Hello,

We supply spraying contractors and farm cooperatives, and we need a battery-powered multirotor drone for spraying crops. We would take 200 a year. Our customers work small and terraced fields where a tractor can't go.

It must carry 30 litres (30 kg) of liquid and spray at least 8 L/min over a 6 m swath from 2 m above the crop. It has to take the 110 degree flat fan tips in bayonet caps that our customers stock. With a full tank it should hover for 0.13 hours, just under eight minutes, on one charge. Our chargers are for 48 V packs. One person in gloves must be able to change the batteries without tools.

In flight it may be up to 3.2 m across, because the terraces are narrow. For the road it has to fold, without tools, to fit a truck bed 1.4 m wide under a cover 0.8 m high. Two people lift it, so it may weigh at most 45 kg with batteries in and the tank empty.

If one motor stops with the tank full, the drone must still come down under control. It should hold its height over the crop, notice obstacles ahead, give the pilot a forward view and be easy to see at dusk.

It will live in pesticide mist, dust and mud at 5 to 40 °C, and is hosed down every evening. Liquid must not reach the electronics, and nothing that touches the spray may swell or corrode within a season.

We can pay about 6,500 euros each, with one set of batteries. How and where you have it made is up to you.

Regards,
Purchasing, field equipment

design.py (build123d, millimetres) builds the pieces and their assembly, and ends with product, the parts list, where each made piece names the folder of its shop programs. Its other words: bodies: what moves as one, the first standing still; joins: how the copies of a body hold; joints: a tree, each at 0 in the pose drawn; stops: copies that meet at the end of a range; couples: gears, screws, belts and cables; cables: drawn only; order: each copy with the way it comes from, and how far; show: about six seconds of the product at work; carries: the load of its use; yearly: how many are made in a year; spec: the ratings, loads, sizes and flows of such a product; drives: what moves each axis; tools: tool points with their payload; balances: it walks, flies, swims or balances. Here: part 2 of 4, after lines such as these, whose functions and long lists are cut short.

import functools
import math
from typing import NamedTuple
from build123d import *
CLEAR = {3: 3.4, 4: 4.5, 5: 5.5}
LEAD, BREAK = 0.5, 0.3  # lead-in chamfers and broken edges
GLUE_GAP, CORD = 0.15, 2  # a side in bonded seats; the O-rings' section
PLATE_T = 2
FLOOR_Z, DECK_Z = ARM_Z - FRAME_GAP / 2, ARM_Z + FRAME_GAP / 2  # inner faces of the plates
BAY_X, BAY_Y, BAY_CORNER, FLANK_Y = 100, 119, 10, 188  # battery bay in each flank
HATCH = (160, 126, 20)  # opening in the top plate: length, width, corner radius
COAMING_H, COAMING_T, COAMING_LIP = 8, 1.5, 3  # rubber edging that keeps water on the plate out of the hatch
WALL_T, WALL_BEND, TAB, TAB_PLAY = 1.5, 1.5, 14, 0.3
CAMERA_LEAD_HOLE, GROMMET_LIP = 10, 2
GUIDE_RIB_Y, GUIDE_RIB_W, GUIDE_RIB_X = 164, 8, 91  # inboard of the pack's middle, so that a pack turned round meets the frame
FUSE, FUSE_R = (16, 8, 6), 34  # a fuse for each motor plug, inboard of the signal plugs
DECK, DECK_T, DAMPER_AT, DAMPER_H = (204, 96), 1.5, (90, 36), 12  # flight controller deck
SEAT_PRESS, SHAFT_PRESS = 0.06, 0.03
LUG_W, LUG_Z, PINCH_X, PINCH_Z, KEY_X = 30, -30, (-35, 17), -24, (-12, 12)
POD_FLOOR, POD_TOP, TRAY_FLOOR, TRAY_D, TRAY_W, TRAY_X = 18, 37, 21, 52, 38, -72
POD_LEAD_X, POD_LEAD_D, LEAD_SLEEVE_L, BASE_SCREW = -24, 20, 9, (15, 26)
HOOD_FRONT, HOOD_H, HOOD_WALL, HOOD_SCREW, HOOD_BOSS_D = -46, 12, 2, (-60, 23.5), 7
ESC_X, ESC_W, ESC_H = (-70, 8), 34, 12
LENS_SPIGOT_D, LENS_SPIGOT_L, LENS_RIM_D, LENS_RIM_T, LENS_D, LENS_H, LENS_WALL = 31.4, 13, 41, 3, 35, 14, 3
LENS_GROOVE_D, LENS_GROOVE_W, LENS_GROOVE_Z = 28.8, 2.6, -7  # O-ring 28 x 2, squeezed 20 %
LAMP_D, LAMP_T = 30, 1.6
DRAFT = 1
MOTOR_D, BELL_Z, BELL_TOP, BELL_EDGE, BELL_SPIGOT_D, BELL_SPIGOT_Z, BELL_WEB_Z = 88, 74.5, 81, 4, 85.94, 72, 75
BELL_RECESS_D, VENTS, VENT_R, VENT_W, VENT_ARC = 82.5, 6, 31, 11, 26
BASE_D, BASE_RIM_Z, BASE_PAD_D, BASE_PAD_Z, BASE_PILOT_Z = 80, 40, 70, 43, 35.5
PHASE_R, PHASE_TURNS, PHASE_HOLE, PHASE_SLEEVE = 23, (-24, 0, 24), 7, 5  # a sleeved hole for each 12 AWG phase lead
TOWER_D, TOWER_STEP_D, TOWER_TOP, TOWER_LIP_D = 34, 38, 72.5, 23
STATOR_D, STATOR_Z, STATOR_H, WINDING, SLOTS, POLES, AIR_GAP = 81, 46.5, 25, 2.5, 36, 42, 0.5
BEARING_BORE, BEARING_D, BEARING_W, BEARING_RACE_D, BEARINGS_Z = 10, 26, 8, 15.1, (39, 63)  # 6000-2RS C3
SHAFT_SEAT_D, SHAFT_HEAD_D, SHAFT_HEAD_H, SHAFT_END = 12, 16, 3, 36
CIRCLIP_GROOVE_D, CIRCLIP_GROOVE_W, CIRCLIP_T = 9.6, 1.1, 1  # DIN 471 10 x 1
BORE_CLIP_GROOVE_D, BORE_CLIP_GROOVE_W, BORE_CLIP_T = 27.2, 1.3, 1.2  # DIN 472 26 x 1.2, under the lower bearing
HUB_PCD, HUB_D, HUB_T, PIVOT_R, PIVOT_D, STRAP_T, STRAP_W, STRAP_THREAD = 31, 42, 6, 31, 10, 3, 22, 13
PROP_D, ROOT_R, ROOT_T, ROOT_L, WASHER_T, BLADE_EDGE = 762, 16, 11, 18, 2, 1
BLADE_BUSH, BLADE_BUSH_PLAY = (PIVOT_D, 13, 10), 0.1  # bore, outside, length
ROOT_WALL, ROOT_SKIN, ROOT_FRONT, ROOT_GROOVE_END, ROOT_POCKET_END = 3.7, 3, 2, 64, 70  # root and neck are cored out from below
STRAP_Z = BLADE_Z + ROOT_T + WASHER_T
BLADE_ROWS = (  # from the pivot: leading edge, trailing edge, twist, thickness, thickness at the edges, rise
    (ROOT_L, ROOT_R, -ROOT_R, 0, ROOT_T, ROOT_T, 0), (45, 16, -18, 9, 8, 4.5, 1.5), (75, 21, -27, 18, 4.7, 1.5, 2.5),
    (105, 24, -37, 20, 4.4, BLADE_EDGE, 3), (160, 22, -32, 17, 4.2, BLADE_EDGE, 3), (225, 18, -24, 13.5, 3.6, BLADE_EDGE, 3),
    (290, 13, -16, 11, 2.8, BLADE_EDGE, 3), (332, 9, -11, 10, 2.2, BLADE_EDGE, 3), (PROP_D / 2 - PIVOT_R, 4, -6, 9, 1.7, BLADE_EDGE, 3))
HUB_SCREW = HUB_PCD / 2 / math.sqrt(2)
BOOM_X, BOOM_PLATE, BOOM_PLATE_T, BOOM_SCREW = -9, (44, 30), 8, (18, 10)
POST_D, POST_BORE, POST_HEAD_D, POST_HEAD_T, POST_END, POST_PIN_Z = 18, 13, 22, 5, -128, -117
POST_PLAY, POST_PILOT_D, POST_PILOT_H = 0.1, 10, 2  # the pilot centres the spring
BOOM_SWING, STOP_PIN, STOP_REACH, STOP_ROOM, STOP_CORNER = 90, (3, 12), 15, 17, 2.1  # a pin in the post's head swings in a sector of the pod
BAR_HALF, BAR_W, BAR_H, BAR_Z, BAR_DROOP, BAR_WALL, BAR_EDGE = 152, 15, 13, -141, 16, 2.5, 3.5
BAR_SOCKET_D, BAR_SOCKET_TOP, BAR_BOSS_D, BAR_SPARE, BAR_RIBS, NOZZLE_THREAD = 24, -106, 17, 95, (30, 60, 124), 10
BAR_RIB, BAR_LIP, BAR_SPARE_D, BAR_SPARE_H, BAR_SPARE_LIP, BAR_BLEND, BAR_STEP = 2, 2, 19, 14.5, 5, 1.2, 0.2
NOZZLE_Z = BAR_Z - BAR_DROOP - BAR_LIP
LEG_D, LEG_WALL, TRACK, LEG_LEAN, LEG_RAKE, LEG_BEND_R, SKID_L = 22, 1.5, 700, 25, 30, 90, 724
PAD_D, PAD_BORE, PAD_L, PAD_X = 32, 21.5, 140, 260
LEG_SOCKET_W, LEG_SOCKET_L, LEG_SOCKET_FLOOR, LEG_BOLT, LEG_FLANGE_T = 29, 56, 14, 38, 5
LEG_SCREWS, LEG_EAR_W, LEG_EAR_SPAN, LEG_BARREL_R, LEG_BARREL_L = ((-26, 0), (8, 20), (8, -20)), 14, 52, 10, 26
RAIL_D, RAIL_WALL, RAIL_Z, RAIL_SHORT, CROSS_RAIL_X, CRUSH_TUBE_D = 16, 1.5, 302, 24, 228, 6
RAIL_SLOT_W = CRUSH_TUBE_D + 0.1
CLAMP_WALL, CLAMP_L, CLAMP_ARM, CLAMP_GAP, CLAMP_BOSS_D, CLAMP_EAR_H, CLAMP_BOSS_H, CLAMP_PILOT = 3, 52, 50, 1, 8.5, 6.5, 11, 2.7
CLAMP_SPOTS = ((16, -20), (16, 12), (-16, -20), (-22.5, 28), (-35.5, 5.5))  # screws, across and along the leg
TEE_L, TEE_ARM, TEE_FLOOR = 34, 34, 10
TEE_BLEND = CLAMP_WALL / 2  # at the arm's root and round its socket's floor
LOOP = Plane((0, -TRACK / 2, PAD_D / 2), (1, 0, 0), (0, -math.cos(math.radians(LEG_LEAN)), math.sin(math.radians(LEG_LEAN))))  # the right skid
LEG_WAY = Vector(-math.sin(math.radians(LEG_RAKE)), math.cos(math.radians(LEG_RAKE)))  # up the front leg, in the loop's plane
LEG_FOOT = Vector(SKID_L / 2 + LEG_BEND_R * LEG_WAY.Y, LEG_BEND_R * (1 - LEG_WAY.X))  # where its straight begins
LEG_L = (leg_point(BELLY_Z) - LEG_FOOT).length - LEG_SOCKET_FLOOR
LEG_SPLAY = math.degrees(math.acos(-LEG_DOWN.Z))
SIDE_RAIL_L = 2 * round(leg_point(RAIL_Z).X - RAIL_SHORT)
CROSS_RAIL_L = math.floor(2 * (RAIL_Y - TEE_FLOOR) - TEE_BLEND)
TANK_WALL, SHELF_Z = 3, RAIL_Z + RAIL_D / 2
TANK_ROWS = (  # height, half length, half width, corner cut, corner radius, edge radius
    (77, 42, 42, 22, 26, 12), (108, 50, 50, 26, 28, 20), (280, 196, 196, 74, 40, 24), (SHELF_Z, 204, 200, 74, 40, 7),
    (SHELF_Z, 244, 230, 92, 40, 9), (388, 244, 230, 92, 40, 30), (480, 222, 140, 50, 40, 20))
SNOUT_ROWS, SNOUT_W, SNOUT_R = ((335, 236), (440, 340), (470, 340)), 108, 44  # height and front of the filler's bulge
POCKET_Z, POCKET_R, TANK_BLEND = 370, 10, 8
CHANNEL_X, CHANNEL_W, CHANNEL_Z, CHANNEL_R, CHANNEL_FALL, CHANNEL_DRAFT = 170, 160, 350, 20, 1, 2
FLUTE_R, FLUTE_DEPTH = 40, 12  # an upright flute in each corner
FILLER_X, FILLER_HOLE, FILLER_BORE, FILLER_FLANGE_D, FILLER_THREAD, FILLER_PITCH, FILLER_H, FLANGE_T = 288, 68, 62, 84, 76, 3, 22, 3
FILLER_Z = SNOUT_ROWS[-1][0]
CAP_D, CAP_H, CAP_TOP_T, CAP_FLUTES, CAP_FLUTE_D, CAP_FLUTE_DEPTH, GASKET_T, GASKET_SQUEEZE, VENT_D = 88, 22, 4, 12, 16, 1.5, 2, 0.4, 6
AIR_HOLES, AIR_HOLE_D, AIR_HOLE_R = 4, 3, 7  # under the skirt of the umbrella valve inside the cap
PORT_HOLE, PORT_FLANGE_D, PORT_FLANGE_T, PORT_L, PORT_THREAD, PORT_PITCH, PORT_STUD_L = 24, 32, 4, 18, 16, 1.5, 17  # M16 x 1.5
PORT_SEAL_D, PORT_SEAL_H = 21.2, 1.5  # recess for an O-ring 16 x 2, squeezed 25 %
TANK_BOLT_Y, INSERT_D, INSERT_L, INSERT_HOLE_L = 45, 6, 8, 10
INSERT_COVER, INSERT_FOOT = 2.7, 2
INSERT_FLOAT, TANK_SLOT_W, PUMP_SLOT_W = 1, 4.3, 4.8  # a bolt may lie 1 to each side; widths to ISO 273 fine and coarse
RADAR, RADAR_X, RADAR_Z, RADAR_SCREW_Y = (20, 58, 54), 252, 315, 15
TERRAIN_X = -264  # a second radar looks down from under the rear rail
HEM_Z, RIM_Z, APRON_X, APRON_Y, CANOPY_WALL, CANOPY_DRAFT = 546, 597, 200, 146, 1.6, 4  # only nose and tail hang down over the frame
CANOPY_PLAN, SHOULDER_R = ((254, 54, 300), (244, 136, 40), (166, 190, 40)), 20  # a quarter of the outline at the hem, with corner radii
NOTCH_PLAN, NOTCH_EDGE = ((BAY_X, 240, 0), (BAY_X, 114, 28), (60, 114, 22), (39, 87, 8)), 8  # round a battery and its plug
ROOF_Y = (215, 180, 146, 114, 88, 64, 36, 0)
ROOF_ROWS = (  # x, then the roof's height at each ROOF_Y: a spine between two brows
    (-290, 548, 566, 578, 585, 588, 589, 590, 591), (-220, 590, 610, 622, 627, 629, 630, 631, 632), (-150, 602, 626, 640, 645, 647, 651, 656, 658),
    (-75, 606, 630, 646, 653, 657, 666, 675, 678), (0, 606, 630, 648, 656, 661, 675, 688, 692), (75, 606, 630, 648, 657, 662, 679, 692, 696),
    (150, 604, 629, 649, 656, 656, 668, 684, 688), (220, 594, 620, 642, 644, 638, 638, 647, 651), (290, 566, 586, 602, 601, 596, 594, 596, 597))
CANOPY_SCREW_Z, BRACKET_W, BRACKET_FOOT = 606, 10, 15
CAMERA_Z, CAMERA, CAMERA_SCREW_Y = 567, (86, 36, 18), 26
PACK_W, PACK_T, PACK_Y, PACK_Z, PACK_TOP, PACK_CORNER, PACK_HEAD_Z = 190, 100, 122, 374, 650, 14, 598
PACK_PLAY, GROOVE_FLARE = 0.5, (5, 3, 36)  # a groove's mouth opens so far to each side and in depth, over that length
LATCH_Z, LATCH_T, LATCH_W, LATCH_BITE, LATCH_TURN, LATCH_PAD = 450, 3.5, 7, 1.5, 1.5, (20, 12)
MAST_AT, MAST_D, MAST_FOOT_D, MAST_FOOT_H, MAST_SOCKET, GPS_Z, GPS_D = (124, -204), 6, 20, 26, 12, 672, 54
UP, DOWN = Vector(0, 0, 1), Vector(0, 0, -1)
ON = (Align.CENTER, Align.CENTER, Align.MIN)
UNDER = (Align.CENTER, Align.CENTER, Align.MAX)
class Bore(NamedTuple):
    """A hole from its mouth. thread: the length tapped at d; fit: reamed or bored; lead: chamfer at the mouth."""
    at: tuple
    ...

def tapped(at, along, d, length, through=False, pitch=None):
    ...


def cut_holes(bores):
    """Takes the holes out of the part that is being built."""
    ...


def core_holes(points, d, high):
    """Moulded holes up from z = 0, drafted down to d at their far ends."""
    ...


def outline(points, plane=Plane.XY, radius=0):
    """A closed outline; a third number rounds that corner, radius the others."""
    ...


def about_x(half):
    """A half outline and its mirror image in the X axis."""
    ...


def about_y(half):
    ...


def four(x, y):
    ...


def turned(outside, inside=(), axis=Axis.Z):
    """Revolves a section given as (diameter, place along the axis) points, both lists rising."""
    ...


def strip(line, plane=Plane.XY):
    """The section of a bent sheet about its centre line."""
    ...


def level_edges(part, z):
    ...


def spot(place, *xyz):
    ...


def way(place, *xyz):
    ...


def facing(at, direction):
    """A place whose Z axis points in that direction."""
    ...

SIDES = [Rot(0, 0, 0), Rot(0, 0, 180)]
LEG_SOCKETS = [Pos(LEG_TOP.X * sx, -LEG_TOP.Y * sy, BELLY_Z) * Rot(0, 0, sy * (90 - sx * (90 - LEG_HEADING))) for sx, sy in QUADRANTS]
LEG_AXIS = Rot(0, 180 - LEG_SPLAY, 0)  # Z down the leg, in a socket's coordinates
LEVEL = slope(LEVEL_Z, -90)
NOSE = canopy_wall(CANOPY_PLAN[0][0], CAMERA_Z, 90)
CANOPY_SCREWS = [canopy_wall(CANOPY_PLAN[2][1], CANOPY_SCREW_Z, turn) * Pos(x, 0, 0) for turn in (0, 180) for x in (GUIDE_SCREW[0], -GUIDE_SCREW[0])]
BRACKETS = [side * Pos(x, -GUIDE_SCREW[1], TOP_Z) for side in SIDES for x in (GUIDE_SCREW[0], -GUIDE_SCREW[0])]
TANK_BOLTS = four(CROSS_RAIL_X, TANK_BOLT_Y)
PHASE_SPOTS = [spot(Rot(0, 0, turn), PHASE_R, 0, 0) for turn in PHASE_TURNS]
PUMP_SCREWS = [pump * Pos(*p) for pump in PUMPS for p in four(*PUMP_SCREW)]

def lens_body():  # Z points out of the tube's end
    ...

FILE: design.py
def make_lens():
    with BuildPart() as lens:
        add(lens_body())
        with BuildSketch(Plane.XY.offset(LENS_GROOVE_Z)):
            Circle(LENS_SPIGOT_D)
            Circle(LENS_GROOVE_D / 2, mode=Mode.SUBTRACT)
        extrude(amount=LENS_GROOVE_W / 2, both=True, mode=Mode.SUBTRACT)
    return lens.part


def make_lamp_board():
    with BuildPart() as board:
        Cylinder(LAMP_D / 2, LAMP_T, align=ON)
    return board.part


# ================================================================ motor
BEARING_TOP, BEARING_SEAT_D = BEARINGS_Z[1] + BEARING_W, BEARING_D - 0.02  # N7 in aluminium, so that it stays tight when warm; the bearings' C3 play allows for it
BASE_GROOVE = (BEARINGS_Z[0] - BORE_CLIP_GROOVE_W, BEARINGS_Z[0])
BASE_OUTSIDE = [
    (TRAY_D - 1.1, BASE_PILOT_Z), (TRAY_D - 0.1, BASE_PILOT_Z + LEAD), (TRAY_D - 0.1, POD_TOP), (BASE_D, POD_TOP), (BASE_D, BASE_RIM_Z), (BASE_PAD_D, BASE_PAD_Z),
    (TOWER_STEP_D, BASE_PAD_Z), (TOWER_STEP_D, STATOR_Z), (TOWER_D - 0.04, STATOR_Z), (TOWER_D - 0.04, TOWER_TOP - 1), (TOWER_D - 2, TOWER_TOP)]
BASE_INSIDE = [(BEARING_D + 2 * LEAD, BASE_PILOT_Z), (BEARING_SEAT_D, BASE_PILOT_Z + LEAD), (BEARING_SEAT_D, BEARING_TOP), (TOWER_LIP_D, BEARING_TOP), (TOWER_LIP_D, TOWER_TOP)]
BASE_HOLES = [
    *[tapped((*p, POD_TOP), UP, 4, BASE_PAD_Z - POD_TOP, through=True) for p in four(*BASE_SCREW)],
    *[Bore((p.X, p.Y, BASE_PILOT_Z), UP, PHASE_HOLE, BASE_PAD_Z - BASE_PILOT_Z) for p in PHASE_SPOTS]]


def make_motor_base():
    with BuildPart() as base:
        turned(BASE_OUTSIDE, BASE_INSIDE)
        with Locations((0, 0, BASE_GROOVE[0])):
            Cylinder(BORE_CLIP_GROOVE_D / 2, BORE_CLIP_GROOVE_W, align=ON, mode=Mode.SUBTRACT)
        cut_holes(BASE_HOLES)
    return base.part


DISTANCE_OUTSIDE = [(BEARING_D - 0.1, BEARINGS_Z[0] + BEARING_W), (BEARING_D - 0.1, BEARINGS_Z[1])]
DISTANCE_INSIDE = [(TOWER_LIP_D, z) for _, z in DISTANCE_OUTSIDE]


def make_distance_ring():  # between the outer rings
    with BuildPart() as ring:
        turned(DISTANCE_OUTSIDE, DISTANCE_INSIDE)
    return ring.part


INNER_SPACER_OUTSIDE, INNER_SPACER_INSIDE = [[(BEARING_BORE + more, z) for _, z in DISTANCE_OUTSIDE] for more in (3, 0.2)]


def make_bearing_spacer():  # between the inner rings, so that the shaft is pressed in against the lower one and not through the balls
    with BuildPart() as spacer:
        turned(INNER_SPACER_OUTSIDE, INNER_SPACER_INSIDE)
    return spacer.part


SHAFT_GROOVE = (BEARINGS_Z[0] - CIRCLIP_GROOVE_W, BEARINGS_Z[0])
JOURNAL_D = BEARING_BORE + 0.005  # k5
SHAFT_OUTSIDE = [
    (BEARING_BORE - 2 * LEAD, SHAFT_END), (JOURNAL_D, SHAFT_END + LEAD), (JOURNAL_D, BEARING_TOP), (SHAFT_SEAT_D - 0.6, BEARING_TOP),
    (SHAFT_SEAT_D + SHAFT_PRESS, BEARING_TOP + 1), (SHAFT_SEAT_D + SHAFT_PRESS, BELL_TOP), (SHAFT_HEAD_D - 0.04, BELL_TOP),
    (SHAFT_HEAD_D - 0.04, BELL_TOP + SHAFT_HEAD_H - LEAD), (SHAFT_HEAD_D - 1, BELL_TOP + SHAFT_HEAD_H)]


def make_motor_shaft():  # its head holds the bell down and centres the hub
    with BuildPart() as shaft:
        turned(SHAFT_OUTSIDE)
        with BuildSketch(Plane.XY.offset(SHAFT_GROOVE[0])):
            Circle(BEARING_BORE)
            Circle(CIRCLIP_GROOVE_D / 2, mode=Mode.SUBTRACT)
        extrude(amount=CIRCLIP_GROOVE_W, mode=Mode.SUBTRACT)
    return shaft.part


BELL_OUTSIDE = [
    (BELL_SPIGOT_D - 2 * LEAD, BELL_SPIGOT_Z), (BELL_SPIGOT_D, BELL_SPIGOT_Z + LEAD), (BELL_SPIGOT_D, BELL_Z), (MOTOR_D, BELL_Z),
    (MOTOR_D, BELL_TOP - BELL_EDGE), (MOTOR_D - 2 * BELL_EDGE, BELL_TOP)]
BELL_INSIDE = [(BELL_RECESS_D, BELL_SPIGOT_Z), (BELL_RECESS_D, BELL_WEB_Z), (SHAFT_SEAT_D, BELL_WEB_Z), (SHAFT_SEAT_D, BELL_TOP)]
BELL_HOLES = [tapped((*p, BELL_TOP), DOWN, 4, BELL_TOP - BELL_WEB_Z, through=True) for p in four(HUB_SCREW, HUB_SCREW)]


def vent_sketch():
    with BuildSketch() as vent:
        SlotArc(Edge.make_circle(VENT_R, start_angle=-VENT_ARC / 2, end_angle=VENT_ARC / 2), VENT_W)
    return vent.sketch


def make_bell():
    with BuildPart() as bell:
        turned(BELL_OUTSIDE, BELL_INSIDE)
        with BuildSketch(Plane.XY.offset(BELL_WEB_Z)):
            with PolarLocations(0, VENTS):
                add(vent_sketch())
        extrude(amount=BELL_TOP, mode=Mode.SUBTRACT)
        cut_holes(BELL_HOLES)
    return bell.part


def make_stator():
    with BuildPart() as stator:
        with BuildSketch(Plane.XY.offset(STATOR_Z)):
            Circle(STATOR_D / 2)
            Circle(TOWER_D / 2, mode=Mode.SUBTRACT)
            with PolarLocations(STATOR_D / 2, SLOTS):
                Rectangle(3, 2, mode=Mode.SUBTRACT)
            with PolarLocations(22, 6, start_angle=30):
                Circle(3, mode=Mode.SUBTRACT)
        extrude(amount=STATOR_H)
        low, high = STATOR_Z - WINDING, STATOR_Z + STATOR_H + WINDING
        revolve(outline([(27, low), (38.5, low), (38.5, high), (27, high)], Plane.XZ, 2), Axis.Z)  # the windings
    return stator.part


def make_magnet_ring():
    back = BELL_SPIGOT_D + 0.06
    with BuildPart() as ring:
        turned([(MOTOR_D, STATOR_Z - WINDING), (MOTOR_D, BELL_Z)], [(back, STATOR_Z - WINDING), (back, BELL_Z)])
        with BuildSketch(Plane.XY.offset(STATOR_Z)):
            with PolarLocations(STATOR_D / 2 + AIR_GAP, POLES):
                Rectangle(2.2, 5, align=(Align.MIN, Align.CENTER))
        extrude(amount=STATOR_H)
    return ring.part


# ================================================================ propeller
HUB_TOP, HUB_POST_D = BELL_TOP + HUB_T, PIVOT_D - 0.05
HUB_HOLES = [
    Bore((0, 0, HUB_TOP), DOWN, SHAFT_HEAD_D, HUB_T, fit=True),
    *[Bore((*p, HUB_TOP), DOWN, CLEAR[4], HUB_T) for p in four(HUB_SCREW, HUB_SCREW)],
    *[tapped((x, 0, STRAP_Z), DOWN, 5, STRAP_THREAD) for x in (PIVOT_R, -PIVOT_R)]]


def hub_sketch():
    with BuildSketch(Plane.XY.offset(BELL_TOP)) as plan:
        Circle(HUB_D / 2)
        SlotCenterToCenter(2 * PIVOT_R, STRAP_W)
        fillet([v for v in plan.vertices() if abs(math.hypot(v.X, v.Y) - HUB_D / 2) < 0.01], 8)
    return plan.sketch


def make_hub():
    with BuildPart() as hub:
        extrude(hub_sketch(), HUB_T)
        with Locations((PIVOT_R, 0, HUB_TOP), (-PIVOT_R, 0, HUB_TOP)):
            Cylinder(HUB_POST_D / 2, STRAP_Z - HUB_TOP, align=ON)
        chamfer(level_edges(hub, STRAP_Z), BREAK)
        cut_holes(HUB_HOLES)
    return hub.part


def make_hub_strap():
    with BuildPart() as strap:
        with BuildSketch():
            SlotCenterToCenter(2 * PIVOT_R, STRAP_W)
            with Locations((PIVOT_R, 0), (-PIVOT_R, 0)):
                Circle(5.2 / 2, mode=Mode.SUBTRACT)
        extrude(amount=STRAP_T)
    return strap.part


def blade_section(x, lead, trail, twist, thick, edge, rise):
    """A flat-bottomed aerofoil, thickest at a third of its chord, whose blunt edges have draft."""
    under = lambda y: rise + y * math.tan(math.radians(twist))
    lean = edge * math.tan(math.radians(DRAFT))
    back = []
    for along, swell in ((0, 0), (0.1, 0.6), (0.33, 1), (0.66, 0.68), (1, 0)):
        y = lead - lean + (trail - lead + 2 * lean) * along
        back.append(Vector(x, y, under(y) + edge + (thick - edge) * swell))
    corners = [back[-1], Vector(x, trail, under(trail)), Vector(x, lead, under(lead)), back[0]]
    return Face(Wire([Edge.make_spline(back, parameters=[0, 0.12, 0.35, 0.67, 1]), *[Edge.make_line(a, b) for a, b in zip(corners, corners[1:])]]))


def root_core_sketch():
    """A hairpin groove and a pocket: they leave two nested straps that run round the bush and out along the neck."""
    bush = BLADE_BUSH[1] / 2
    inner, outer = bush + ROOT_WALL, ROOT_R - ROOT_WALL
    with BuildSketch() as core:
        with Locations((ROOT_POCKET_END / 2 - bush / 2, 0)):
            SlotCenterToCenter(ROOT_POCKET_END - bush, 2 * bush)
        Circle(bush + ROOT_FRONT, mode=Mode.SUBTRACT)
        fillet(core.vertices().group_by(Axis.X)[0], LEAD)
        with BuildLine():
            middle = (inner + outer) / 2
            CenterArc((0, 0), middle, 90, 180)
            for side in (1, -1):
                Line((0, side * middle), (ROOT_GROOVE_END, side * middle))
            offset(amount=(outer - inner) / 2)
        make_face()
    return core.sketch


@functools.cache
def make_blade_anticlockwise():
    with BuildPart() as blade:
        with BuildSketch():
            Circle(ROOT_R)
            Rectangle(2 * ROOT_L, 2 * ROOT_R, align=(Align.MIN, Align.CENTER))
        extrude(amount=ROOT_T, taper=DRAFT)
        split(bisect_by=Plane.YZ.offset(ROOT_L), keep=Keep.BOTTOM)
        loft([blade_section(*row) for row in BLADE_ROWS])
        under_skin = Pos(0, 0, -ROOT_SKIN) * blade.part
        with BuildPart(mode=Mode.SUBTRACT):
            extrude(Pos(0, 0, -ROOT_SKIN) * root_core_sketch(), 2 * ROOT_T, dir=UP, taper=0.6 * DRAFT)
            add(under_skin, mode=Mode.INTERSECT)
        core_holes([(0, 0)], BLADE_BUSH[1] + BLADE_BUSH_PLAY, ROOT_T)
    return blade.part


def make_blade_clockwise():
    with BuildPart() as blade:
        mirror(make_blade_anticlockwise(), Plane.XZ)
    return blade.part


# ================================================================ spray boom
BOOM_PLATE_HOLES = [Bore((0, 0, 0), UP, POST_D, BOOM_PLATE_T, fit=True), *[Bore((*p, 0), UP, CLEAR[3], BOOM_PLATE_T) for p in four(*BOOM_SCREW)]]


def boom_plate_blank():
    with BuildPart() as blank:
        with BuildSketch():
            RectangleRounded(*BOOM_PLATE, 5)
        extrude(amount=BOOM_PLATE_T)
    return blank.part


def make_boom_plate():  # guides the post and holds its head in the pod
    with BuildPart() as plate:
        add(boom_plate_blank())
        cut_holes(BOOM_PLATE_HOLES)
    return plate.part


POST_TOP, STOP_Z = LUG_Z + POST_HEAD_T, LUG_Z + POST_HEAD_T / 2
POST_OUTSIDE = [
    (POST_D - 2, POST_END), (POST_D - POST_PLAY, POST_END + 1), (POST_D - POST_PLAY, LUG_Z), (POST_HEAD_D, LUG_Z), (POST_HEAD_D, POST_TOP - BREAK),
    (POST_HEAD_D - 2 * BREAK, POST_TOP), (POST_PILOT_D, POST_TOP), (POST_PILOT_D, POST_TOP + POST_PILOT_H - LEAD), (POST_PILOT_D - 2 * LEAD, POST_TOP + POST_PILOT_H)]
STOP_HOLES = {  # one for a left branch's stop pin, one for a right one's
    hand: Bore(spot(turn, POST_HEAD_D / 2, 0, STOP_Z), way(turn, -1, 0, 0), STOP_PIN[0], POST_HEAD_D / 2 - STOP_REACH + STOP_PIN[1], fit=True)
    for hand in (1, -1) for turn in [Rot(0, 0, -hand * BOOM_SWING / 2)]}
POST_HOLES = [
    Bore((0, 0, POST_END), UP, POST_BORE, LUG_Z - POST_END - 12), Bore((0, POST_D / 2, POST_PIN_Z), (0, -1, 0), 3, POST_D, fit=True), *STOP_HOLES.values()]


def make_post():
    with BuildPart() as post:
        turned(POST_OUTSIDE)
        for hole in POST_HOLES:
            cut_holes([hole])
    return post.part


def bar_under(y):
    """Height of the crossbar's lower edge."""
    return BAR_Z - BAR_DROOP * abs(y) / BAR_HALF


BAR_HOLES = [
    *[tapped((0, side * BAR_HALF, NOZZLE_Z), UP, NOZZLE_THREAD, BAR_H + 4, through=True, pitch=1) for side in (1, -1)],
    Bore((0, BAR_SOCKET_D / 2 + 1, POST_PIN_Z), (0, -1, 0), 3, BAR_SOCKET_D + 2)]


def under_bar_sketch(past):
    """All below the crossbar's lower edge, to that far past its nozzles."""
    far = BAR_HALF + past
    return outline([*[(y, bar_under(y)) for y in (-far, 0, far)], (far, 2 * BAR_Z), (-far, 2 * BAR_Z)], Plane.YZ)


def crossbar_body():
    """A channel, open below, with a socket for the post, nozzle bosses at its ends and a spare pair further in."""
    lean = math.tan(math.radians(DRAFT))

    def channel(y, inset):
        half, low, high = BAR_W / 2 - inset, bar_under(y) - BAR_WALL, bar_under(y) + BAR_H - inset
        foot, top, edge = half + BAR_WALL * lean, half - (BAR_H - inset) * lean, 0 if inset else BAR_EDGE
        return outline(about_y([(foot, low), (top, high, edge)]), Plane.XZ.offset(-y))

    def cone(y, d, start, end, mode=Mode.ADD):
        with Locations(Plane((0, y, start), z_dir=(0, 0, end - start))):
            Cone(d / 2, d / 2 - abs(end - start) * lean, abs(end - start), align=ON, mode=mode)

    def over_rim(edges):
        return [e for e in edges if e.center().Z > bar_under(e.center().Y)]

    bosses = [
        (0, BAR_SOCKET_D + 1, BAR_LIP, BAR_SOCKET_TOP - BAR_Z),
        *[boss for side in (1, -1) for boss in ((side * BAR_HALF, BAR_BOSS_D, BAR_LIP, BAR_H + BAR_LIP), (side * BAR_SPARE, BAR_SPARE_D, BAR_SPARE_LIP, BAR_SPARE_H))]]
    with BuildPart() as bar:
        loft([channel(y, 0) for y in (-BAR_HALF, 0, BAR_HALF)], ruled=True)
        for y, d, _, above in bosses:  # blended into the channel, then cut to height
            cone(y, d + 4 * BAR_WALL * lean, bar_under(y) - 2 * BAR_WALL, bar_under(y) + above + BAR_WALL)
            fillet(over_rim(bar.edges(Select.NEW)), BAR_BLEND)
            with Locations((0, y, bar_under(y) + above)):
                Cylinder(d / 2 + 2 * BAR_BLEND, BAR_H, align=ON, mode=Mode.SUBTRACT)
        extrude(under_bar_sketch(BAR_BOSS_D), BAR_SOCKET_D, both=True, mode=Mode.SUBTRACT)
        with BuildPart(mode=Mode.SUBTRACT) as room:  # the room in the channel, between its ribs and bosses
            loft([channel(y, BAR_WALL) for y in (-BAR_HALF, 0, BAR_HALF)], ruled=True)
            for y in (*BAR_RIBS, *[-y for y in BAR_RIBS]):
                with BuildSketch(Plane.XY.offset(bar_under(y) + BAR_H)):
                    with Locations((0, y)):
                        Rectangle(BAR_W, BAR_RIB)
                extrude(amount=-BAR_H - 2 * BAR_WALL, taper=DRAFT, mode=Mode.SUBTRACT)
            for y, d, _, _ in bosses:
                cone(y, d + 1, bar_under(y) + BAR_H, bar_under(y) - 2 * BAR_WALL, Mode.SUBTRACT)
            fillet(over_rim(room.edges()), BAR_BLEND)
        for y, d, below, _ in bosses:  # their lips step in at the parting, and are drafted the other way
            cone(y, d - 2 * BAR_STEP, bar_under(y) + BAR_WALL, bar_under(y) - below)
        for y in (BAR_SPARE, -BAR_SPARE):
            cone(y, BAR_SPARE_D - 2 * BAR_WALL, bar_under(y) - BAR_SPARE_LIP, bar_under(y) + BAR_SPARE_H - BAR_WALL, Mode.SUBTRACT)
        cone(0, BAR_SOCKET_D + 1 - 2 * BAR_WALL, BAR_Z - BAR_LIP, POST_END - BAR_WALL, Mode.SUBTRACT)
        with Locations((0, 0, POST_END)):
            deep = BAR_SOCKET_TOP - POST_END
            Cone(POST_D / 2 + GLUE_GAP, POST_D / 2 + GLUE_GAP + deep * lean / 2, deep, align=ON, mode=Mode.SUBTRACT)
        for floor in (bar_under(BAR_SPARE) + BAR_SPARE_H - BAR_WALL, POST_END - BAR_WALL, POST_END):
            fillet(level_edges(bar, floor), BAR_BLEND)
    return bar.part


def make_crossbar():
    with BuildPart() as bar:
        add(crossbar_body())
        cut_holes(BAR_HOLES)
    return bar.part


# ================================================================ landing gear
def skid_holes():
    """The cross holes for the sockets' bolts, in the right loop's coordinates."""
    holes = []
    for socket in LEG_SOCKETS[2:]:
        place = LOOP.location.inverse() * socket * LEG_AXIS
        holes.append(Bore(spot(place, 0, LEG_D / 2, LEG_BOLT), way(place, 0, -1, 0), CLEAR[4], LEG_D))
    return holes


def make_skid():
    end = LEG_FOOT + LEG_WAY * LEG_L
    corner = LEG_FOOT - LEG_WAY * (LEG_FOOT.Y / LEG_WAY.Y)
    with BuildPart() as skid:
        with BuildLine() as path:
            FilletPolyline(*about_y([(end.X, end.Y), (corner.X, 0)]), radius=LEG_BEND_R)
        with BuildSketch(Plane(end, z_dir=LEG_WAY)):
            Circle(LEG_D / 2)
            Circle(LEG_D / 2 - LEG_WALL, mode=Mode.SUBTRACT)
        sweep(path=path.wire())
        cut_holes(skid_holes())
    return skid.part


def tube_of(d, wall, length):
    turned([(d, -length / 2), (d, length / 2)], [(d - 2 * wall, -length / 2), (d - 2 * wall, length / 2)], Axis.X)


def make_skid_pad():
    with BuildPart() as pad:
        tube_of(PAD_D, (PAD_D - PAD_BORE) / 2, PAD_L)
    return pad.part


LEG_SEAT = Bore(spot(LEG_AXIS, 0, 0, LEG_SOCKET_L), way(LEG_AXIS, 0, 0, -1), LEG_D + 0.5, LEG_SOCKET_L - LEG_SOCKET_FLOOR, lead=LEAD)
LEG_SOCKET_HOLES = [
    *[Bore((*p, 0), DOWN, CLEAR[4], LEG_FLANGE_T) for p in LEG_SCREWS],
    Bore(spot(LEG_AXIS, 0, LEG_SOCKET_W / 2, LEG_BOLT), (0, -1, 0), CLEAR[4], LEG_SOCKET_W)]


def leg_socket_sketch():
    """The socket from the side: a flange and the slanted barrel."""
    half, splay = LEG_SOCKET_W / 2, math.radians(LEG_SPLAY)
    side_x = lambda side, z: side * half / math.cos(splay) - z * math.tan(splay)
    mouth = [spot(LEG_AXIS, x, 0, LEG_SOCKET_L) for x in (-half, half)]
    heel = LEG_SCREWS[0][0] - LEG_EAR_W / 2
    return outline([(heel, 0), (side_x(1, 0), 0), *[(p.X, p.Z) for p in mouth], (side_x(-1, -LEG_FLANGE_T), -LEG_FLANGE_T, 5.5), (heel, -LEG_FLANGE_T)], Plane.XZ)


def leg_ear_sketch():
    with BuildSketch(Plane.XZ) as ear:
        with Locations((LEG_SCREWS[1][0], -LEG_FLANGE_T / 2)):
            Rectangle(LEG_EAR_W, LEG_FLANGE_T)
    return ear.sketch


def barrel_sketch():
    with BuildSketch(Plane(LEG_AXIS).offset(LEG_SOCKET_L)) as barrel:
        RectangleRounded(LEG_SOCKET_W, LEG_SOCKET_W, LEG_BARREL_R)
    return barrel.sketch


def make_leg_socket():
    with BuildPart() as socket:
        extrude(leg_socket_sketch(), LEG_SOCKET_W / 2, both=True)
        with BuildSketch(Plane(LEG_AXIS).offset(LEG_SOCKET_L)):  # the barrel's corners are rounded
            Rectangle(2 * LEG_SOCKET_W, 2 * LEG_SOCKET_W)
            RectangleRounded(LEG_SOCKET_W, LEG_SOCKET_W, LEG_BARREL_R, mode=Mode.SUBTRACT)
        extrude(amount=-LEG_BARREL_L, mode=Mode.SUBTRACT)
        extrude(leg_ear_sketch(), LEG_EAR_SPAN / 2, both=True)
        cut_holes([LEG_SEAT])
        cut_holes(LEG_SOCKET_HOLES)
    return socket.part


def make_side_rail():
    with BuildPart() as rail:
        tube_of(RAIL_D, RAIL_WALL, SIDE_RAIL_L)
    return rail.part


def tank_slots(width, turn=0):
    """The slots for a pair of the tank's bolts, in line along X and then turned."""
    with BuildSketch() as slots:
        with PolarLocations(TANK_BOLT_Y, 2, start_angle=turn):
            SlotCenterToCenter(2 * INSERT_FLOAT, width)
    return slots.sketch


def make_cross_rail():
    with BuildPart() as rail:
        tube_of(RAIL_D, RAIL_WALL, CROSS_RAIL_L)
        extrude(tank_slots(RAIL_SLOT_W), RAIL_D, both=True, mode=Mode.SUBTRACT)
    return rail.part

CLAMP_RUN = Plane((0, -CLAMP_L / 2 - 4, 0), (0, 0, 1), (0, 1, 0))
CLAMP_BRANCH = Plane((0, 0, 0), (0, 0, 1), (-math.cos(math.radians(LEG_RAKE)), math.sin(math.radians(LEG_RAKE)), 0))


@functools.cache
def clamp_half(boss_h, hole_d):
    """Half of the clamp that joins a side rail to a leg. The leg runs along Y; the halves close along Z."""
    run, arm, lean = CLAMP_RUN, CLAMP_BRANCH, 2 * DRAFT
    with BuildPart() as clamp:
        for plane, d, length in ((run, LEG_D, CLAMP_L), (arm, RAIL_D, CLAMP_ARM)):
            with Locations(plane):
                Cylinder(d / 2 + CLAMP_WALL, length, align=ON)
        for plane, d, length in ((run, LEG_D, CLAMP_L), (arm, RAIL_D, CLAMP_ARM), (Plane(run.origin, (0, 0, 1), (0, -1, 0)), LEG_D, 0)):  # draft on the ends
            with Locations(plane.location * Pos(0, 0, length) * Rot(0, -lean, 0)):
                Box(2 * d, d + 2 * CLAMP_WALL + 1, 4, align=ON, mode=Mode.SUBTRACT)
        with Locations(*CLAMP_SPOTS):
            Cone(CLAMP_BOSS_D / 2 + boss_h * math.tan(math.radians(DRAFT)), CLAMP_BOSS_D / 2, boss_h, align=ON)
        with Locations(*[(*p, boss_h) for p in CLAMP_SPOTS]):  # room for the heads
            Cone(3.5, 3.8, LEG_D / 2, align=ON, mode=Mode.SUBTRACT)
        with Locations(run.offset(-1)):
            Cylinder(LEG_D / 2, CLAMP_L + 2, align=ON, mode=Mode.SUBTRACT)
        with Locations(arm):
            Cylinder(RAIL_D / 2, CLAMP_ARM + 1, align=ON, mode=Mode.SUBTRACT)
        split(bisect_by=Plane.XY.offset(CLAMP_GAP / 2))
        core_holes(CLAMP_SPOTS, hole_d, boss_h)
    return clamp.part


def make_leg_clamp_upper():
    return clamp_half(CLAMP_EAR_H, 3.8)


def make_leg_clamp_lower():  # the screws form their threads in its bosses
    with BuildPart() as clamp:
        mirror(clamp_half(CLAMP_BOSS_H, CLAMP_PILOT), Plane.XY)
    return clamp.part


def make_rail_tee():  # the side rail runs through it along X; the cross rail is bonded into its arm, along Y
    outer, lean = RAIL_D / 2 + CLAMP_WALL, math.tan(math.radians(DRAFT / 2))
    with BuildPart() as tee:
        Cylinder(outer, TEE_L, rotation=(0, 90, 0))
        with Locations(Plane.ZX):
            Cylinder(outer - 0.2, TEE_ARM, align=ON)
        fillet(tee.edges(Select.NEW), TEE_BLEND)
        with Locations(Plane.ZX.offset(TEE_FLOOR)):
            Cone(RAIL_D / 2 + GLUE_GAP, RAIL_D / 2 + GLUE_GAP + (TEE_ARM - TEE_FLOOR) * lean, TEE_ARM - TEE_FLOOR, align=ON, mode=Mode.SUBTRACT)
        fillet(tee.faces().filter_by(Plane.XZ).sort_by(Axis.Y)[0].edges(), TEE_BLEND)
        with Locations(Plane.YZ, -Plane.YZ):
            Cone(RAIL_D / 2 + GLUE_GAP, RAIL_D / 2 + GLUE_GAP + TEE_L / 2 * lean, TEE_L / 2, align=ON, mode=Mode.SUBTRACT)
    return tee.part


RADAR_FOOT_Z = RAIL_Z - RAIL_D / 2 - WALL_T / 2
RADAR_LINE = [(CROSS_RAIL_X - 9, RADAR_FOOT_Z), (RADAR_X - WALL_T / 2, RADAR_FOOT_Z), (RADAR_X - WALL_T / 2, RADAR_Z + 12)]
RADAR_FOOT, RADAR_NECK_X, RADAR_WEB = 2 * TANK_BOLT_Y + 18, CROSS_RAIL_X + 12, RADAR[1] - 10


def make_radar_bracket():
    with BuildPart() as bracket:
        extrude(strip(RADAR_LINE, Plane.XZ), RADAR_FOOT / 2, both=True)
        with Locations(*[(RADAR_NECK_X, side * (RADAR_WEB + RADAR_FOOT) / 2, RADAR_Z) for side in (1, -1)]):
            Box(RADAR_FOOT, RADAR_FOOT, RADAR_FOOT, align=(Align.MIN, Align.CENTER, Align.CENTER), mode=Mode.SUBTRACT)
        extrude(Pos(CROSS_RAIL_X, 0, RADAR_FOOT_Z) * tank_slots(TANK_SLOT_W, 90), WALL_T, both=True, mode=Mode.SUBTRACT)
        cut_holes([Bore((RADAR_X, y, RADAR_Z), (-1, 0, 0), CLEAR[3], WALL_T) for y in (RADAR_SCREW_Y, -RADAR_SCREW_Y)])
    return bracket.part


def make_terrain_bracket():
    foot = [(-RADAR_LINE[0][0], RADAR_FOOT / 2), (-RADAR_NECK_X, RADAR_FOOT / 2), (TERRAIN_X + 10, RADAR_WEB / 2), (TERRAIN_X - 14, RADAR_WEB / 2)]
    with BuildPart() as bracket:
        extrude(outline(about_x(foot), radius=4), WALL_T, dir=UP)
        extrude(Pos(-CROSS_RAIL_X, 0) * tank_slots(TANK_SLOT_W, 90), WALL_T, dir=UP, mode=Mode.SUBTRACT)
        cut_holes([Bore((TERRAIN_X, side * RADAR_SCREW_Y, 0), UP, CLEAR[3], WALL_T) for side in (1, -1)])
    return bracket.part


# ================================================================ tank
def tank_section(k, wall):
    """Row k of the tank, with every side moved in by wall."""
    def moved(size):
        before, here, after = [Vector(size(TANK_ROWS[j]), TANK_ROWS[j][0]) if 0 <= j < len(TANK_ROWS) else Vector(0, TANK_ROWS[k][0]) for j in (k - 1, k, k + 1)]
        a, b = [UP.cross(edge).normalized() for edge in (here - before, after - here)]
        return here + (a + b) * (wall / (1 + a.dot(b)))

    x, y, corner = moved(lambda r: r[1]), moved(lambda r: r[2]), moved(lambda r: (r[1] + r[2] - r[3]) / math.sqrt(2))
    with BuildSketch(Plane.XY.offset((x.Y + y.Y + corner.Y) / 3)) as section:
        Rectangle(2 * x.X, 2 * y.X)
        chamfer(section.vertices(), x.X + y.X - corner.X * math.sqrt(2))
        fillet(section.vertices(), TANK_ROWS[k][4] - wall)
    return section.sketch


@functools.cache
def tank_body(wall):
    """The tank as one solid; with a wall, the room inside it."""
    sections = [tank_section(k, wall) for k in range(len(TANK_ROWS))]
    heights = [s.bounding_box().center().Z for s in sections]
    with BuildPart() as snout:
        mitre = wall * math.tan(math.radians(22.5))
        for (z, front), shift in zip(SNOUT_ROWS, (mitre, mitre, -wall)):
            with BuildSketch(Plane.XY.offset(z + shift)):
                with Locations((front - wall - 100, 0)):
                    RectangleRounded(200, SNOUT_W - 2 * wall, SNOUT_R - wall)
        loft(ruled=True)
        fillet(level_edges(snout, SNOUT_ROWS[1][0] + mitre), 30 - wall)
        fillet(level_edges(snout, FILLER_Z - wall), TANK_BLEND - 1 - wall)
    with BuildPart() as tank:
        loft(sections[:4], ruled=True)
        loft(sections[4:], ruled=True)
        for k, hollow in ((0, -1), (1, 1), (2, -1), (5, -1), (6, -1)):
            fillet(level_edges(tank, heights[k]), TANK_ROWS[k][5] + hollow * wall)
        shelf = lambda: next(f for f in tank.faces() if f.inner_wires())
        fillet(shelf().outer_wire().edges(), TANK_ROWS[4][5] - wall)
        fillet(shelf().inner_wires()[0].edges(), TANK_ROWS[3][5] + wall)
        add(snout.part)
        fillet(tank.edges(Select.NEW), TANK_BLEND + wall)
        with BuildPart(mode=Mode.SUBTRACT) as channel:
            with BuildSketch(Plane(Pos(CHANNEL_X + wall, 0, CHANNEL_Z - wall) * Rot(0, -CHANNEL_FALL, 0))):
                Rectangle(3 * CHANNEL_X, CHANNEL_W + 2 * wall, align=(Align.MAX, Align.CENTER))
            extrude(amount=CHANNEL_W, taper=-CHANNEL_DRAFT)
            fillet(channel.edges(), CHANNEL_R + wall)
        fillet(tank.edges(Select.NEW), TANK_BLEND - 1 - wall)
        _, x, y, cut, *_ = TANK_ROWS[4]
        for corner in four(*[size - cut / 2 + (FLUTE_R - FLUTE_DEPTH) / math.sqrt(2) for size in (x, y)]):
            with Locations(corner):
                Cylinder(FLUTE_R + wall, FILLER_Z, align=ON, mode=Mode.SUBTRACT)
            fillet(tank.edges(Select.NEW), TANK_BLEND - 1 - wall)
        for side in (1, -1):  # the batteries hang in pockets
            with BuildPart(mode=Mode.SUBTRACT) as pocket:
                with Locations((0, side * (BAY_Y + BAY_X), POCKET_Z + BAY_X)):
                    Box(*[2 * (BAY_X + wall)] * 3)
                fillet(pocket.edges(), POCKET_R + wall)
            fillet(tank.edges(Select.NEW), TANK_BLEND - 1 - wall)
    return tank.part


def tank_hole(place, d):
    return Bore(spot(place, 0, 0, 0.5), way(place, 0, 0, -1), d, TANK_WALL + 2)


FILLER_OPENING = tank_hole(Pos(FILLER_X, 0, FILLER_Z), FILLER_HOLE)
INSERTS = [*[facing((*p, SHELF_Z), DOWN) for p in TANK_BOLTS], *PUMP_SCREWS]
PORTS = [facing((0, 0, TANK_ROWS[0][0]), DOWN), LEVEL]  # the sump's outlet and the level sensor's
TANK_HOLES = [tank_hole(place, PORT_HOLE) for place in PORTS]


def insert_room():
    with BuildPart() as room:
        Cylinder(INSERT_D / 2, INSERT_HOLE_L, align=UNDER)
    return room.part


def insert_boss():
    """The wall where it closes over an insert's hole."""
    r, deep = INSERT_D / 2 + INSERT_COVER, INSERT_HOLE_L + INSERT_COVER
    with BuildPart() as boss:
        revolve(outline([(0, -TANK_WALL / 2), (0, -deep), (r, -deep, TANK_WALL), (r, -TANK_WALL - INSERT_FOOT), (r + INSERT_FOOT + TANK_WALL / 2, -TANK_WALL / 2)], Plane.XZ), Axis.Z)
    return boss.part


def make_tank():
    with BuildPart() as tank:
        add(tank_body(0))
        add(tank_body(TANK_WALL), mode=Mode.SUBTRACT)
        with Locations(*INSERTS):
            add(insert_boss())
            add(insert_room(), mode=Mode.SUBTRACT)
        cut_holes([FILLER_OPENING, *TANK_HOLES])
    return tank.part


FILLER_OUTSIDE = [
    (FILLER_HOLE - 1.2, -TANK_WALL), (FILLER_HOLE - 0.2, LEAD - TANK_WALL), (FILLER_HOLE - 0.2, 0), (FILLER_FLANGE_D, 0), (FILLER_FLANGE_D, FLANGE_T),
    (FILLER_THREAD - 4, FLANGE_T), (FILLER_THREAD - 4, FLANGE_T + 5), (FILLER_THREAD, FLANGE_T + 5), (FILLER_THREAD, FILLER_H - 2), (FILLER_THREAD - 4, FILLER_H)]
FILLER_INSIDE = [(FILLER_BORE, -TANK_WALL), (FILLER_BORE, FILLER_H - 2), (FILLER_BORE + 3, FILLER_H - 2), (FILLER_BORE + 3, FILLER_H)]


def make_filler_neck():  # spin welded to the tank
    with BuildPart() as neck:
        turned(FILLER_OUTSIDE, FILLER_INSIDE)
    return neck.part


CAP_ROOF = FILLER_H + GASKET_T - GASKET_SQUEEZE
CAP_TOP = CAP_ROOF + CAP_TOP_T
CAP_RIM, CAP_RELIEF_D = CAP_TOP - CAP_H, FILLER_THREAD + 1
CAP_OUTSIDE = [(CAP_D - 1, CAP_RIM), (CAP_D, CAP_RIM + LEAD), (CAP_D, CAP_TOP - 3), (CAP_D - 6, CAP_TOP)]
CAP_INSIDE = [
    (FILLER_THREAD + 2, CAP_RIM), (FILLER_THREAD, CAP_RIM + 1), (FILLER_THREAD, CAP_ROOF - 5), (CAP_RELIEF_D, CAP_ROOF - 5), (CAP_RELIEF_D, CAP_ROOF),
    (VENT_D, CAP_ROOF), (VENT_D, CAP_TOP)]
CAP_HOLES = [Bore(spot(Rot(0, 0, 360 / AIR_HOLES * k), AIR_HOLE_R, 0, CAP_TOP), DOWN, AIR_HOLE_D, CAP_TOP_T) for k in range(AIR_HOLES)]


def make_filler_cap():
    with BuildPart() as cap:
        turned(CAP_OUTSIDE, CAP_INSIDE)
        with PolarLocations(CAP_D / 2 + CAP_FLUTE_D / 2 - CAP_FLUTE_DEPTH, CAP_FLUTES):
            Cylinder(CAP_FLUTE_D / 2, CAP_TOP, align=ON, mode=Mode.SUBTRACT)
        cut_holes(CAP_HOLES)
    return cap.part


def make_cap_gasket():  # pressed into the relief behind the cap's thread
    with BuildPart() as gasket:
        with BuildSketch():
            Circle(CAP_RELIEF_D / 2 + GASKET_SQUEEZE)
            Circle(FILLER_BORE / 2, mode=Mode.SUBTRACT)
        extrude(amount=GASKET_T)
    return gasket.part


PORT_END = PORT_FLANGE_T - PORT_L
PORT_OUTSIDE = [(PORT_HOLE - 1.2, PORT_END), (PORT_HOLE - 0.2, PORT_END + LEAD), (PORT_HOLE - 0.2, 0), (PORT_FLANGE_D, 0), (PORT_FLANGE_D, PORT_FLANGE_T)]
PORT_RECESS = Bore((0, 0, PORT_FLANGE_T), DOWN, PORT_SEAL_D, PORT_SEAL_H)
PORT_BORE = tapped((0, 0, PORT_FLANGE_T - PORT_SEAL_H), DOWN, PORT_THREAD, PORT_L - PORT_SEAL_H, through=True, pitch=PORT_PITCH)


def make_port_boss():  # spin welded into the tank's wall
    with BuildPart() as boss:
        turned(PORT_OUTSIDE)
        cut_holes([PORT_RECESS, PORT_BORE])
    return boss.part


# ================================================================ canopy and mast
def roof_section(x, heights, wall):
    half = [Vector(x, y, z - wall) for y, z in zip(ROOF_Y, heights)]
    line = [*half, *[Vector(x, -p.Y, p.Z) for p in half[-2::-1]]]
    corners = [line[-1], Vector(x, -ROOF_Y[0], HEM_Z - 40), Vector(x, ROOF_Y[0], HEM_Z - 40), line[0]]
    return Face(Wire([Edge.make_spline(line, parameters=[-p.Y for p in line]), *[Edge.make_line(a, b) for a, b in zip(corners, corners[1:])]]))


def drafted(half, wall, lean, mode=Mode.ADD):
    """Walls that rise from this outline at the hem, moved in by wall. lean -1 turns both outward."""
    for z in (HEM_Z - wall - (lean < 0), 700):
        with BuildSketch(Plane.XY.offset(z)) as plan:
            add(outline(half))
            if inset := lean * (wall + (z - HEM_Z) * math.tan(math.radians(CANOPY_DRAFT))):
                offset(amount=-inset)
        yield plan.sketch


@functools.cache
def canopy_body(wall):
    """The canopy as one solid; with a wall, the room under it, which is the forming tool."""
    with BuildPart() as body:
        loft(list(drafted(about_x(about_y(CANOPY_PLAN)), wall, 1)), ruled=True)
        loft([roof_section(x, heights, wall) for x, *heights in ROOF_ROWS], mode=Mode.INTERSECT)
        fillet(max(body.faces(), key=lambda f: f.area * (f.center().Z > RIM_Z)).edges(), SHOULDER_R - wall)
        for side in (1, -1):
            loft(list(drafted(about_y([(x, side * y, r) for x, y, r in NOTCH_PLAN]), wall, -1)), ruled=True, mode=Mode.SUBTRACT)
            fillet([e for e in body.edges(Select.NEW) if e.center().Z > HEM_Z], NOTCH_EDGE - wall)
    return body.part


def canopy_hole(place, d):
    return Bore(spot(place, 0, 0, 0.5), way(place, 0, 0, -1), d, CANOPY_WALL + 1.5)


CANOPY_HOLES = [
    *[canopy_hole(place, CLEAR[3]) for place in CANOPY_SCREWS], canopy_hole(NOSE, CAMERA_LEAD_HOLE),
    *[canopy_hole(NOSE * Pos(x, 0), CLEAR[3]) for x in (CAMERA_SCREW_Y, -CAMERA_SCREW_Y)]]


def make_canopy():
    with BuildPart() as canopy:
        add(canopy_body(0))
        add(canopy_body(CANOPY_WALL), mode=Mode.SUBTRACT)
        with Locations((0, 0, RIM_Z)):
            Box(2 * APRON_X, 500, 100, align=UNDER, mode=Mode.SUBTRACT)
        with Locations((0, APRON_Y + 50, RIM_Z), (0, -APRON_Y - 50, RIM_Z)):
            Box(600, 100, 100, align=UNDER, mode=Mode.SUBTRACT)
        cut_holes(CANOPY_HOLES)
    return canopy.part


BRACKET_FACE = BRACKETS[0].inverse() * CANOPY_SCREWS[0] * Pos(0, 0, -CANOPY_WALL)  # the canopy's inside, at a bracket's screw
BRACKET_TIP = spot(BRACKET_FACE, 0, 7, -WALL_T / 2)
BRACKET_HEEL = BRACKET_TIP.Y - (BRACKET_TIP.Z - WALL_T / 2) * math.tan(math.radians(CANOPY_DRAFT))
BRACKET_LINE = [(BRACKET_HEEL + BRACKET_FOOT, WALL_T / 2), (BRACKET_HEEL, WALL_T / 2), (BRACKET_TIP.Y, BRACKET_TIP.Z)]
BRACKET_HOLES = [Bore((0, 0, WALL_T), DOWN, CLEAR[4], WALL_T), Bore(BRACKET_FACE.position, way(BRACKET_FACE, 0, 0, -1), 4.2, WALL_T)]


def make_canopy_bracket():
    with BuildPart() as bracket:
        extrude(strip(BRACKET_LINE, Plane.YZ), BRACKET_W / 2, both=True)
        cut_holes(BRACKET_HOLES)
    return bracket.part


MAST_FOOT_OUTSIDE = [(MAST_FOOT_D, 0), (MAST_FOOT_D, 5), (MAST_FOOT_D - 8, 9), (MAST_FOOT_D - 8, MAST_FOOT_H - 1), (MAST_FOOT_D - 10, MAST_FOOT_H)]
MAST_FOOT_HOLES = [tapped((0, 0, 0), UP, 4, 8), Bore((0, 0, MAST_FOOT_H), DOWN, MAST_D + 0.1, MAST_SOCKET - 2)]
MAST_Z = FLOOR_Z + MAST_FOOT_H - MAST_FOOT_HOLES[1].depth


def make_mast_foot():
    with BuildPart() as foot:
        turned(MAST_FOOT_OUTSIDE)
        cut_holes(MAST_FOOT_HOLES)
    return foot.part


def make_mast():
    with BuildPart() as mast:
        Cylinder(MAST_D / 2, GPS_Z - MAST_Z, align=ON)
    return mast.part


# ================================================================ bought parts
def make_screw(name):
    """ISO 4762 cap screws, ISO 7380 button heads and pan head tapping screws."""
    standard, size = name.split()
    d, length = (float(v) for v in size.lstrip("M").split("x"))
    head_d, head_h, dome = {"ISO4762": (1.5 * d + 1, d, 0.1 * d), "ISO7380": (1.9 * d, 0.55 * d, 0.45 * d), "TAPPING": (1.9 * d, 0.83 * d, 0.3 * d)}[standard]
    tip_d, tip_l = (0.2 * d, 0.8 * d) if standard == "TAPPING" else (0.77 * d, 0.12 * d)
    with BuildPart() as screw:
        turned([(tip_d, -length), (d, tip_l - length), (d, 0), (head_d, 0), (head_d, head_h - dome), (head_d - 2 * dome, head_h)])
        with BuildSketch(Plane.XY.offset(head_h)):
            RegularPolygon(0.35 * d, 6, major_radius=False)
        extrude(amount=-head_h / 2, mode=Mode.SUBTRACT)
    return screw.part


def make_lock_nut(d):
    flats, high, collar = {3: (5.5, 2.4, 4), 4: (7, 3.2, 5), 5: (8, 4.7, 6.2)}[d]
    with BuildPart() as nut:
        with BuildSketch():
            RegularPolygon(flats / 2, 6, major_radius=False)
        extrude(amount=high)
        Cylinder(0.47 * flats, collar, align=ON)
        cut_holes([Bore((0, 0, 0), UP, d, collar)])
    return nut.part


def make_ring(bore, d, high):
    with BuildPart() as ring:
        turned([(d, 0), (d, high)], [(bore, 0), (bore, high)])
    return ring.part


def make_wave_washer(bore, d, sheet, high):
    def wave(r):
        turns = [math.radians(a) for a in range(0, 360, 10)]
        return Edge.make_spline([(r * math.cos(a), r * math.sin(a), (high - sheet) / 2 * (1 + math.cos(3 * a))) for a in turns], periodic=True)

    with BuildPart() as washer:
        extrude(Face.make_surface_from_curves(wave(bore / 2), wave(d / 2)), sheet, dir=UP)
    return washer.part


def make_disc_spring(d, bore, sheet, high, _):  # drawn free, so it reaches into what presses it; its outer rim is on z = 0
    with BuildPart() as spring:
        revolve(outline([(d / 2, 0), (d / 2, sheet), (bore / 2, high), (bore / 2, high - sheet)], Plane.XZ), Axis.Z)
    return spring.part


def make_coaming():  # the plate stands on z = 0
    def band(z, high, outer, inner=-COAMING_T):
        with BuildSketch(Plane.XY.offset(z)) as plan:
            for grow, how in ((outer, Mode.ADD), (inner, Mode.SUBTRACT)):
                RectangleRounded(HATCH[0] + 2 * grow, HATCH[1] + 2 * grow, HATCH[2] + grow, mode=how)
        return extrude(plan.sketch, high, mode=Mode.PRIVATE)

    with BuildPart() as coaming:
        add(band(-COAMING_T, PLATE_T + 2 * COAMING_T, COAMING_LIP))
        add(band(PLATE_T, COAMING_H, COAMING_T / 2))
        add(band(0, PLATE_T, 2 * COAMING_LIP, inner=0), mode=Mode.SUBTRACT)
    return coaming.part


def make_grommet(hole, bore, d, panel):  # the panel stands on z = 0
    with BuildPart() as grommet:
        low, high = -GROMMET_LIP, panel + GROMMET_LIP
        turned([(d - 2, low), (d, -1), (d, 0), (hole, 0), (hole, panel), (d, panel), (d, panel + 1), (d - 2, high)], [(bore, low), (bore, high)])
    return grommet.part


def make_dowel(d, length):
    with BuildPart() as pin:
        turned([(0.8 * d, 0), (d, 0.1 * d), (d, length - 0.1 * d), (0.8 * d, length)])
    return pin.part


def make_clinch_nut():
    with BuildPart() as nut:
        turned([(4.2, -0.9), (4.2, 0), (6.3, 0), (6.3, 1.5)], [(3, -0.9), (3, 1.5)])
    return nut.part


def make_circlip():
    inner = CIRCLIP_GROOVE_D / 2
    with BuildPart() as ring:
        with BuildSketch():
            with Locations((0, 0.4)):
                Circle(inner + 1.4)
            with Locations((0, -inner - 1)):
                RectangleRounded(8.4, 4, 1)
            Circle(inner, mode=Mode.SUBTRACT)
            Rectangle(2.4, 2 * inner, align=(Align.CENTER, Align.MAX), mode=Mode.SUBTRACT)
        extrude(amount=CIRCLIP_T)
    return ring.part


def make_bore_circlip():
    outer = BORE_CLIP_GROOVE_D / 2
    with BuildPart() as ring:
        with BuildSketch():
            Circle(outer)
            with Locations((0, -0.6)):
                Circle(outer - 2.2, mode=Mode.SUBTRACT)
            with Locations((0, 2 - outer)):
                RectangleRounded(13, 6, 1)
            Circle(outer, mode=Mode.INTERSECT)
            Rectangle(5.3, 2 * outer, align=(Align.CENTER, Align.MAX), mode=Mode.SUBTRACT)
        extrude(amount=BORE_CLIP_T)
    return ring.part


def make_tank_insert():  # its knurl, 6.4 across, melts into the boss and is left out
    with BuildPart() as insert:
        Cylinder(INSERT_D / 2, INSERT_L, align=UNDER)
        cut_holes([Bore((0, 0, 0), DOWN, 4, INSERT_L)])
    return insert.part


def make_o_ring(bore):
    with BuildPart() as ring:
        Torus((bore + CORD) / 2, CORD / 2)
    return ring.part


def make_motor_fuse():  # its end caps are soldered flat on the board
    length, width, high = FUSE
    with BuildPart() as fuse:
        Box(length, width - 1, high - 0.5, align=ON)
        with Locations((length / 2 - 1.5, 0, 0), (1.5 - length / 2, 0, 0)):
            Box(3, width, high, align=ON)
    return fuse.part


def make_damper():
    with BuildPart() as damper:
        turned([(11, 0), (11, 2), (8, DAMPER_H / 2), (11, DAMPER_H - 2), (11, DAMPER_H)])
        cut_holes([Bore((0, 0, 0), UP, 3, 5), Bore((0, 0, DAMPER_H), DOWN, 3, 5)])
    return damper.part


def make_module(length, width, high):
    """A cased electronic module, standing on z = 0."""
    with BuildPart() as module:
        with BuildSketch():
            RectangleRounded(length, width, 4)
        extrude(amount=high)
        chamfer(level_edges(module, high), 1.5)
    return module.part


def make_speed_controller():  # potted, with its two capacitors under the hood; its own leads leave underneath, and their plugs pass the sleeve there
    with BuildPart() as esc:
        with Locations((sum(ESC_X) / 2, 0, TRAY_FLOOR)):
            Box(ESC_X[1] - ESC_X[0], ESC_W, ESC_H, align=ON)
        fillet(esc.edges().filter_by(Axis.Z), 4)
        with Locations(*[(HOOD_SCREW[0] + x, 0, TRAY_FLOOR + ESC_H + 4.5) for x in (-5, 6)]):
            Cylinder(5, 26, rotation=(90, 0, 0))
    return esc.part


GROOVE_X, GROOVE_W = GUIDE_RIB_X - PACK_PLAY, GUIDE_RIB_W + 2 * PACK_PLAY
PACK_SIDES = [Pos(0, GUIDE_RIB_Y, 0) * side for side in SIDES]
LATCH_PIVOT, LATCH_L = Pos(GROOVE_X - LATCH_T / 2, 0, LATCH_Z), PACK_TOP - LATCH_Z


def pack_groove():
    """A groove with a flared mouth, whose upper end lies on the guide's rib, and the room for the latch behind it."""
    wider, deeper, flare = GROOVE_FLARE
    with BuildPart() as groove:
        for z, more in ((PACK_Z, 1), (PACK_Z + flare, 0), (DECK_Z, 0)):
            with BuildSketch(Plane.XY.offset(z)):
                with Locations((BAY_X, 0)):
                    Rectangle(BAY_X - GROOVE_X + more * deeper, GROOVE_W + 2 * more * wider, align=(Align.MAX, Align.CENTER))
        loft(ruled=True)
        back = [spot(LATCH_PIVOT * Rot(0, -LATCH_TURN, 0), -LATCH_T / 2, 0, z) for z in (LATCH_L + 1, 0)]
        room = [*[(p.X, p.Z) for p in back], (back[1].X, LATCH_Z - LATCH_T), (GROOVE_X, LATCH_Z - LATCH_T), (GROOVE_X, back[0].Z)]
        extrude(outline(room, Plane.XZ), LATCH_W / 2 + 0.2, both=True)
        with Locations(LATCH_PIVOT):
            Cylinder(1.05, 2 * LATCH_W, rotation=(90, 0, 0))
    return groove.part
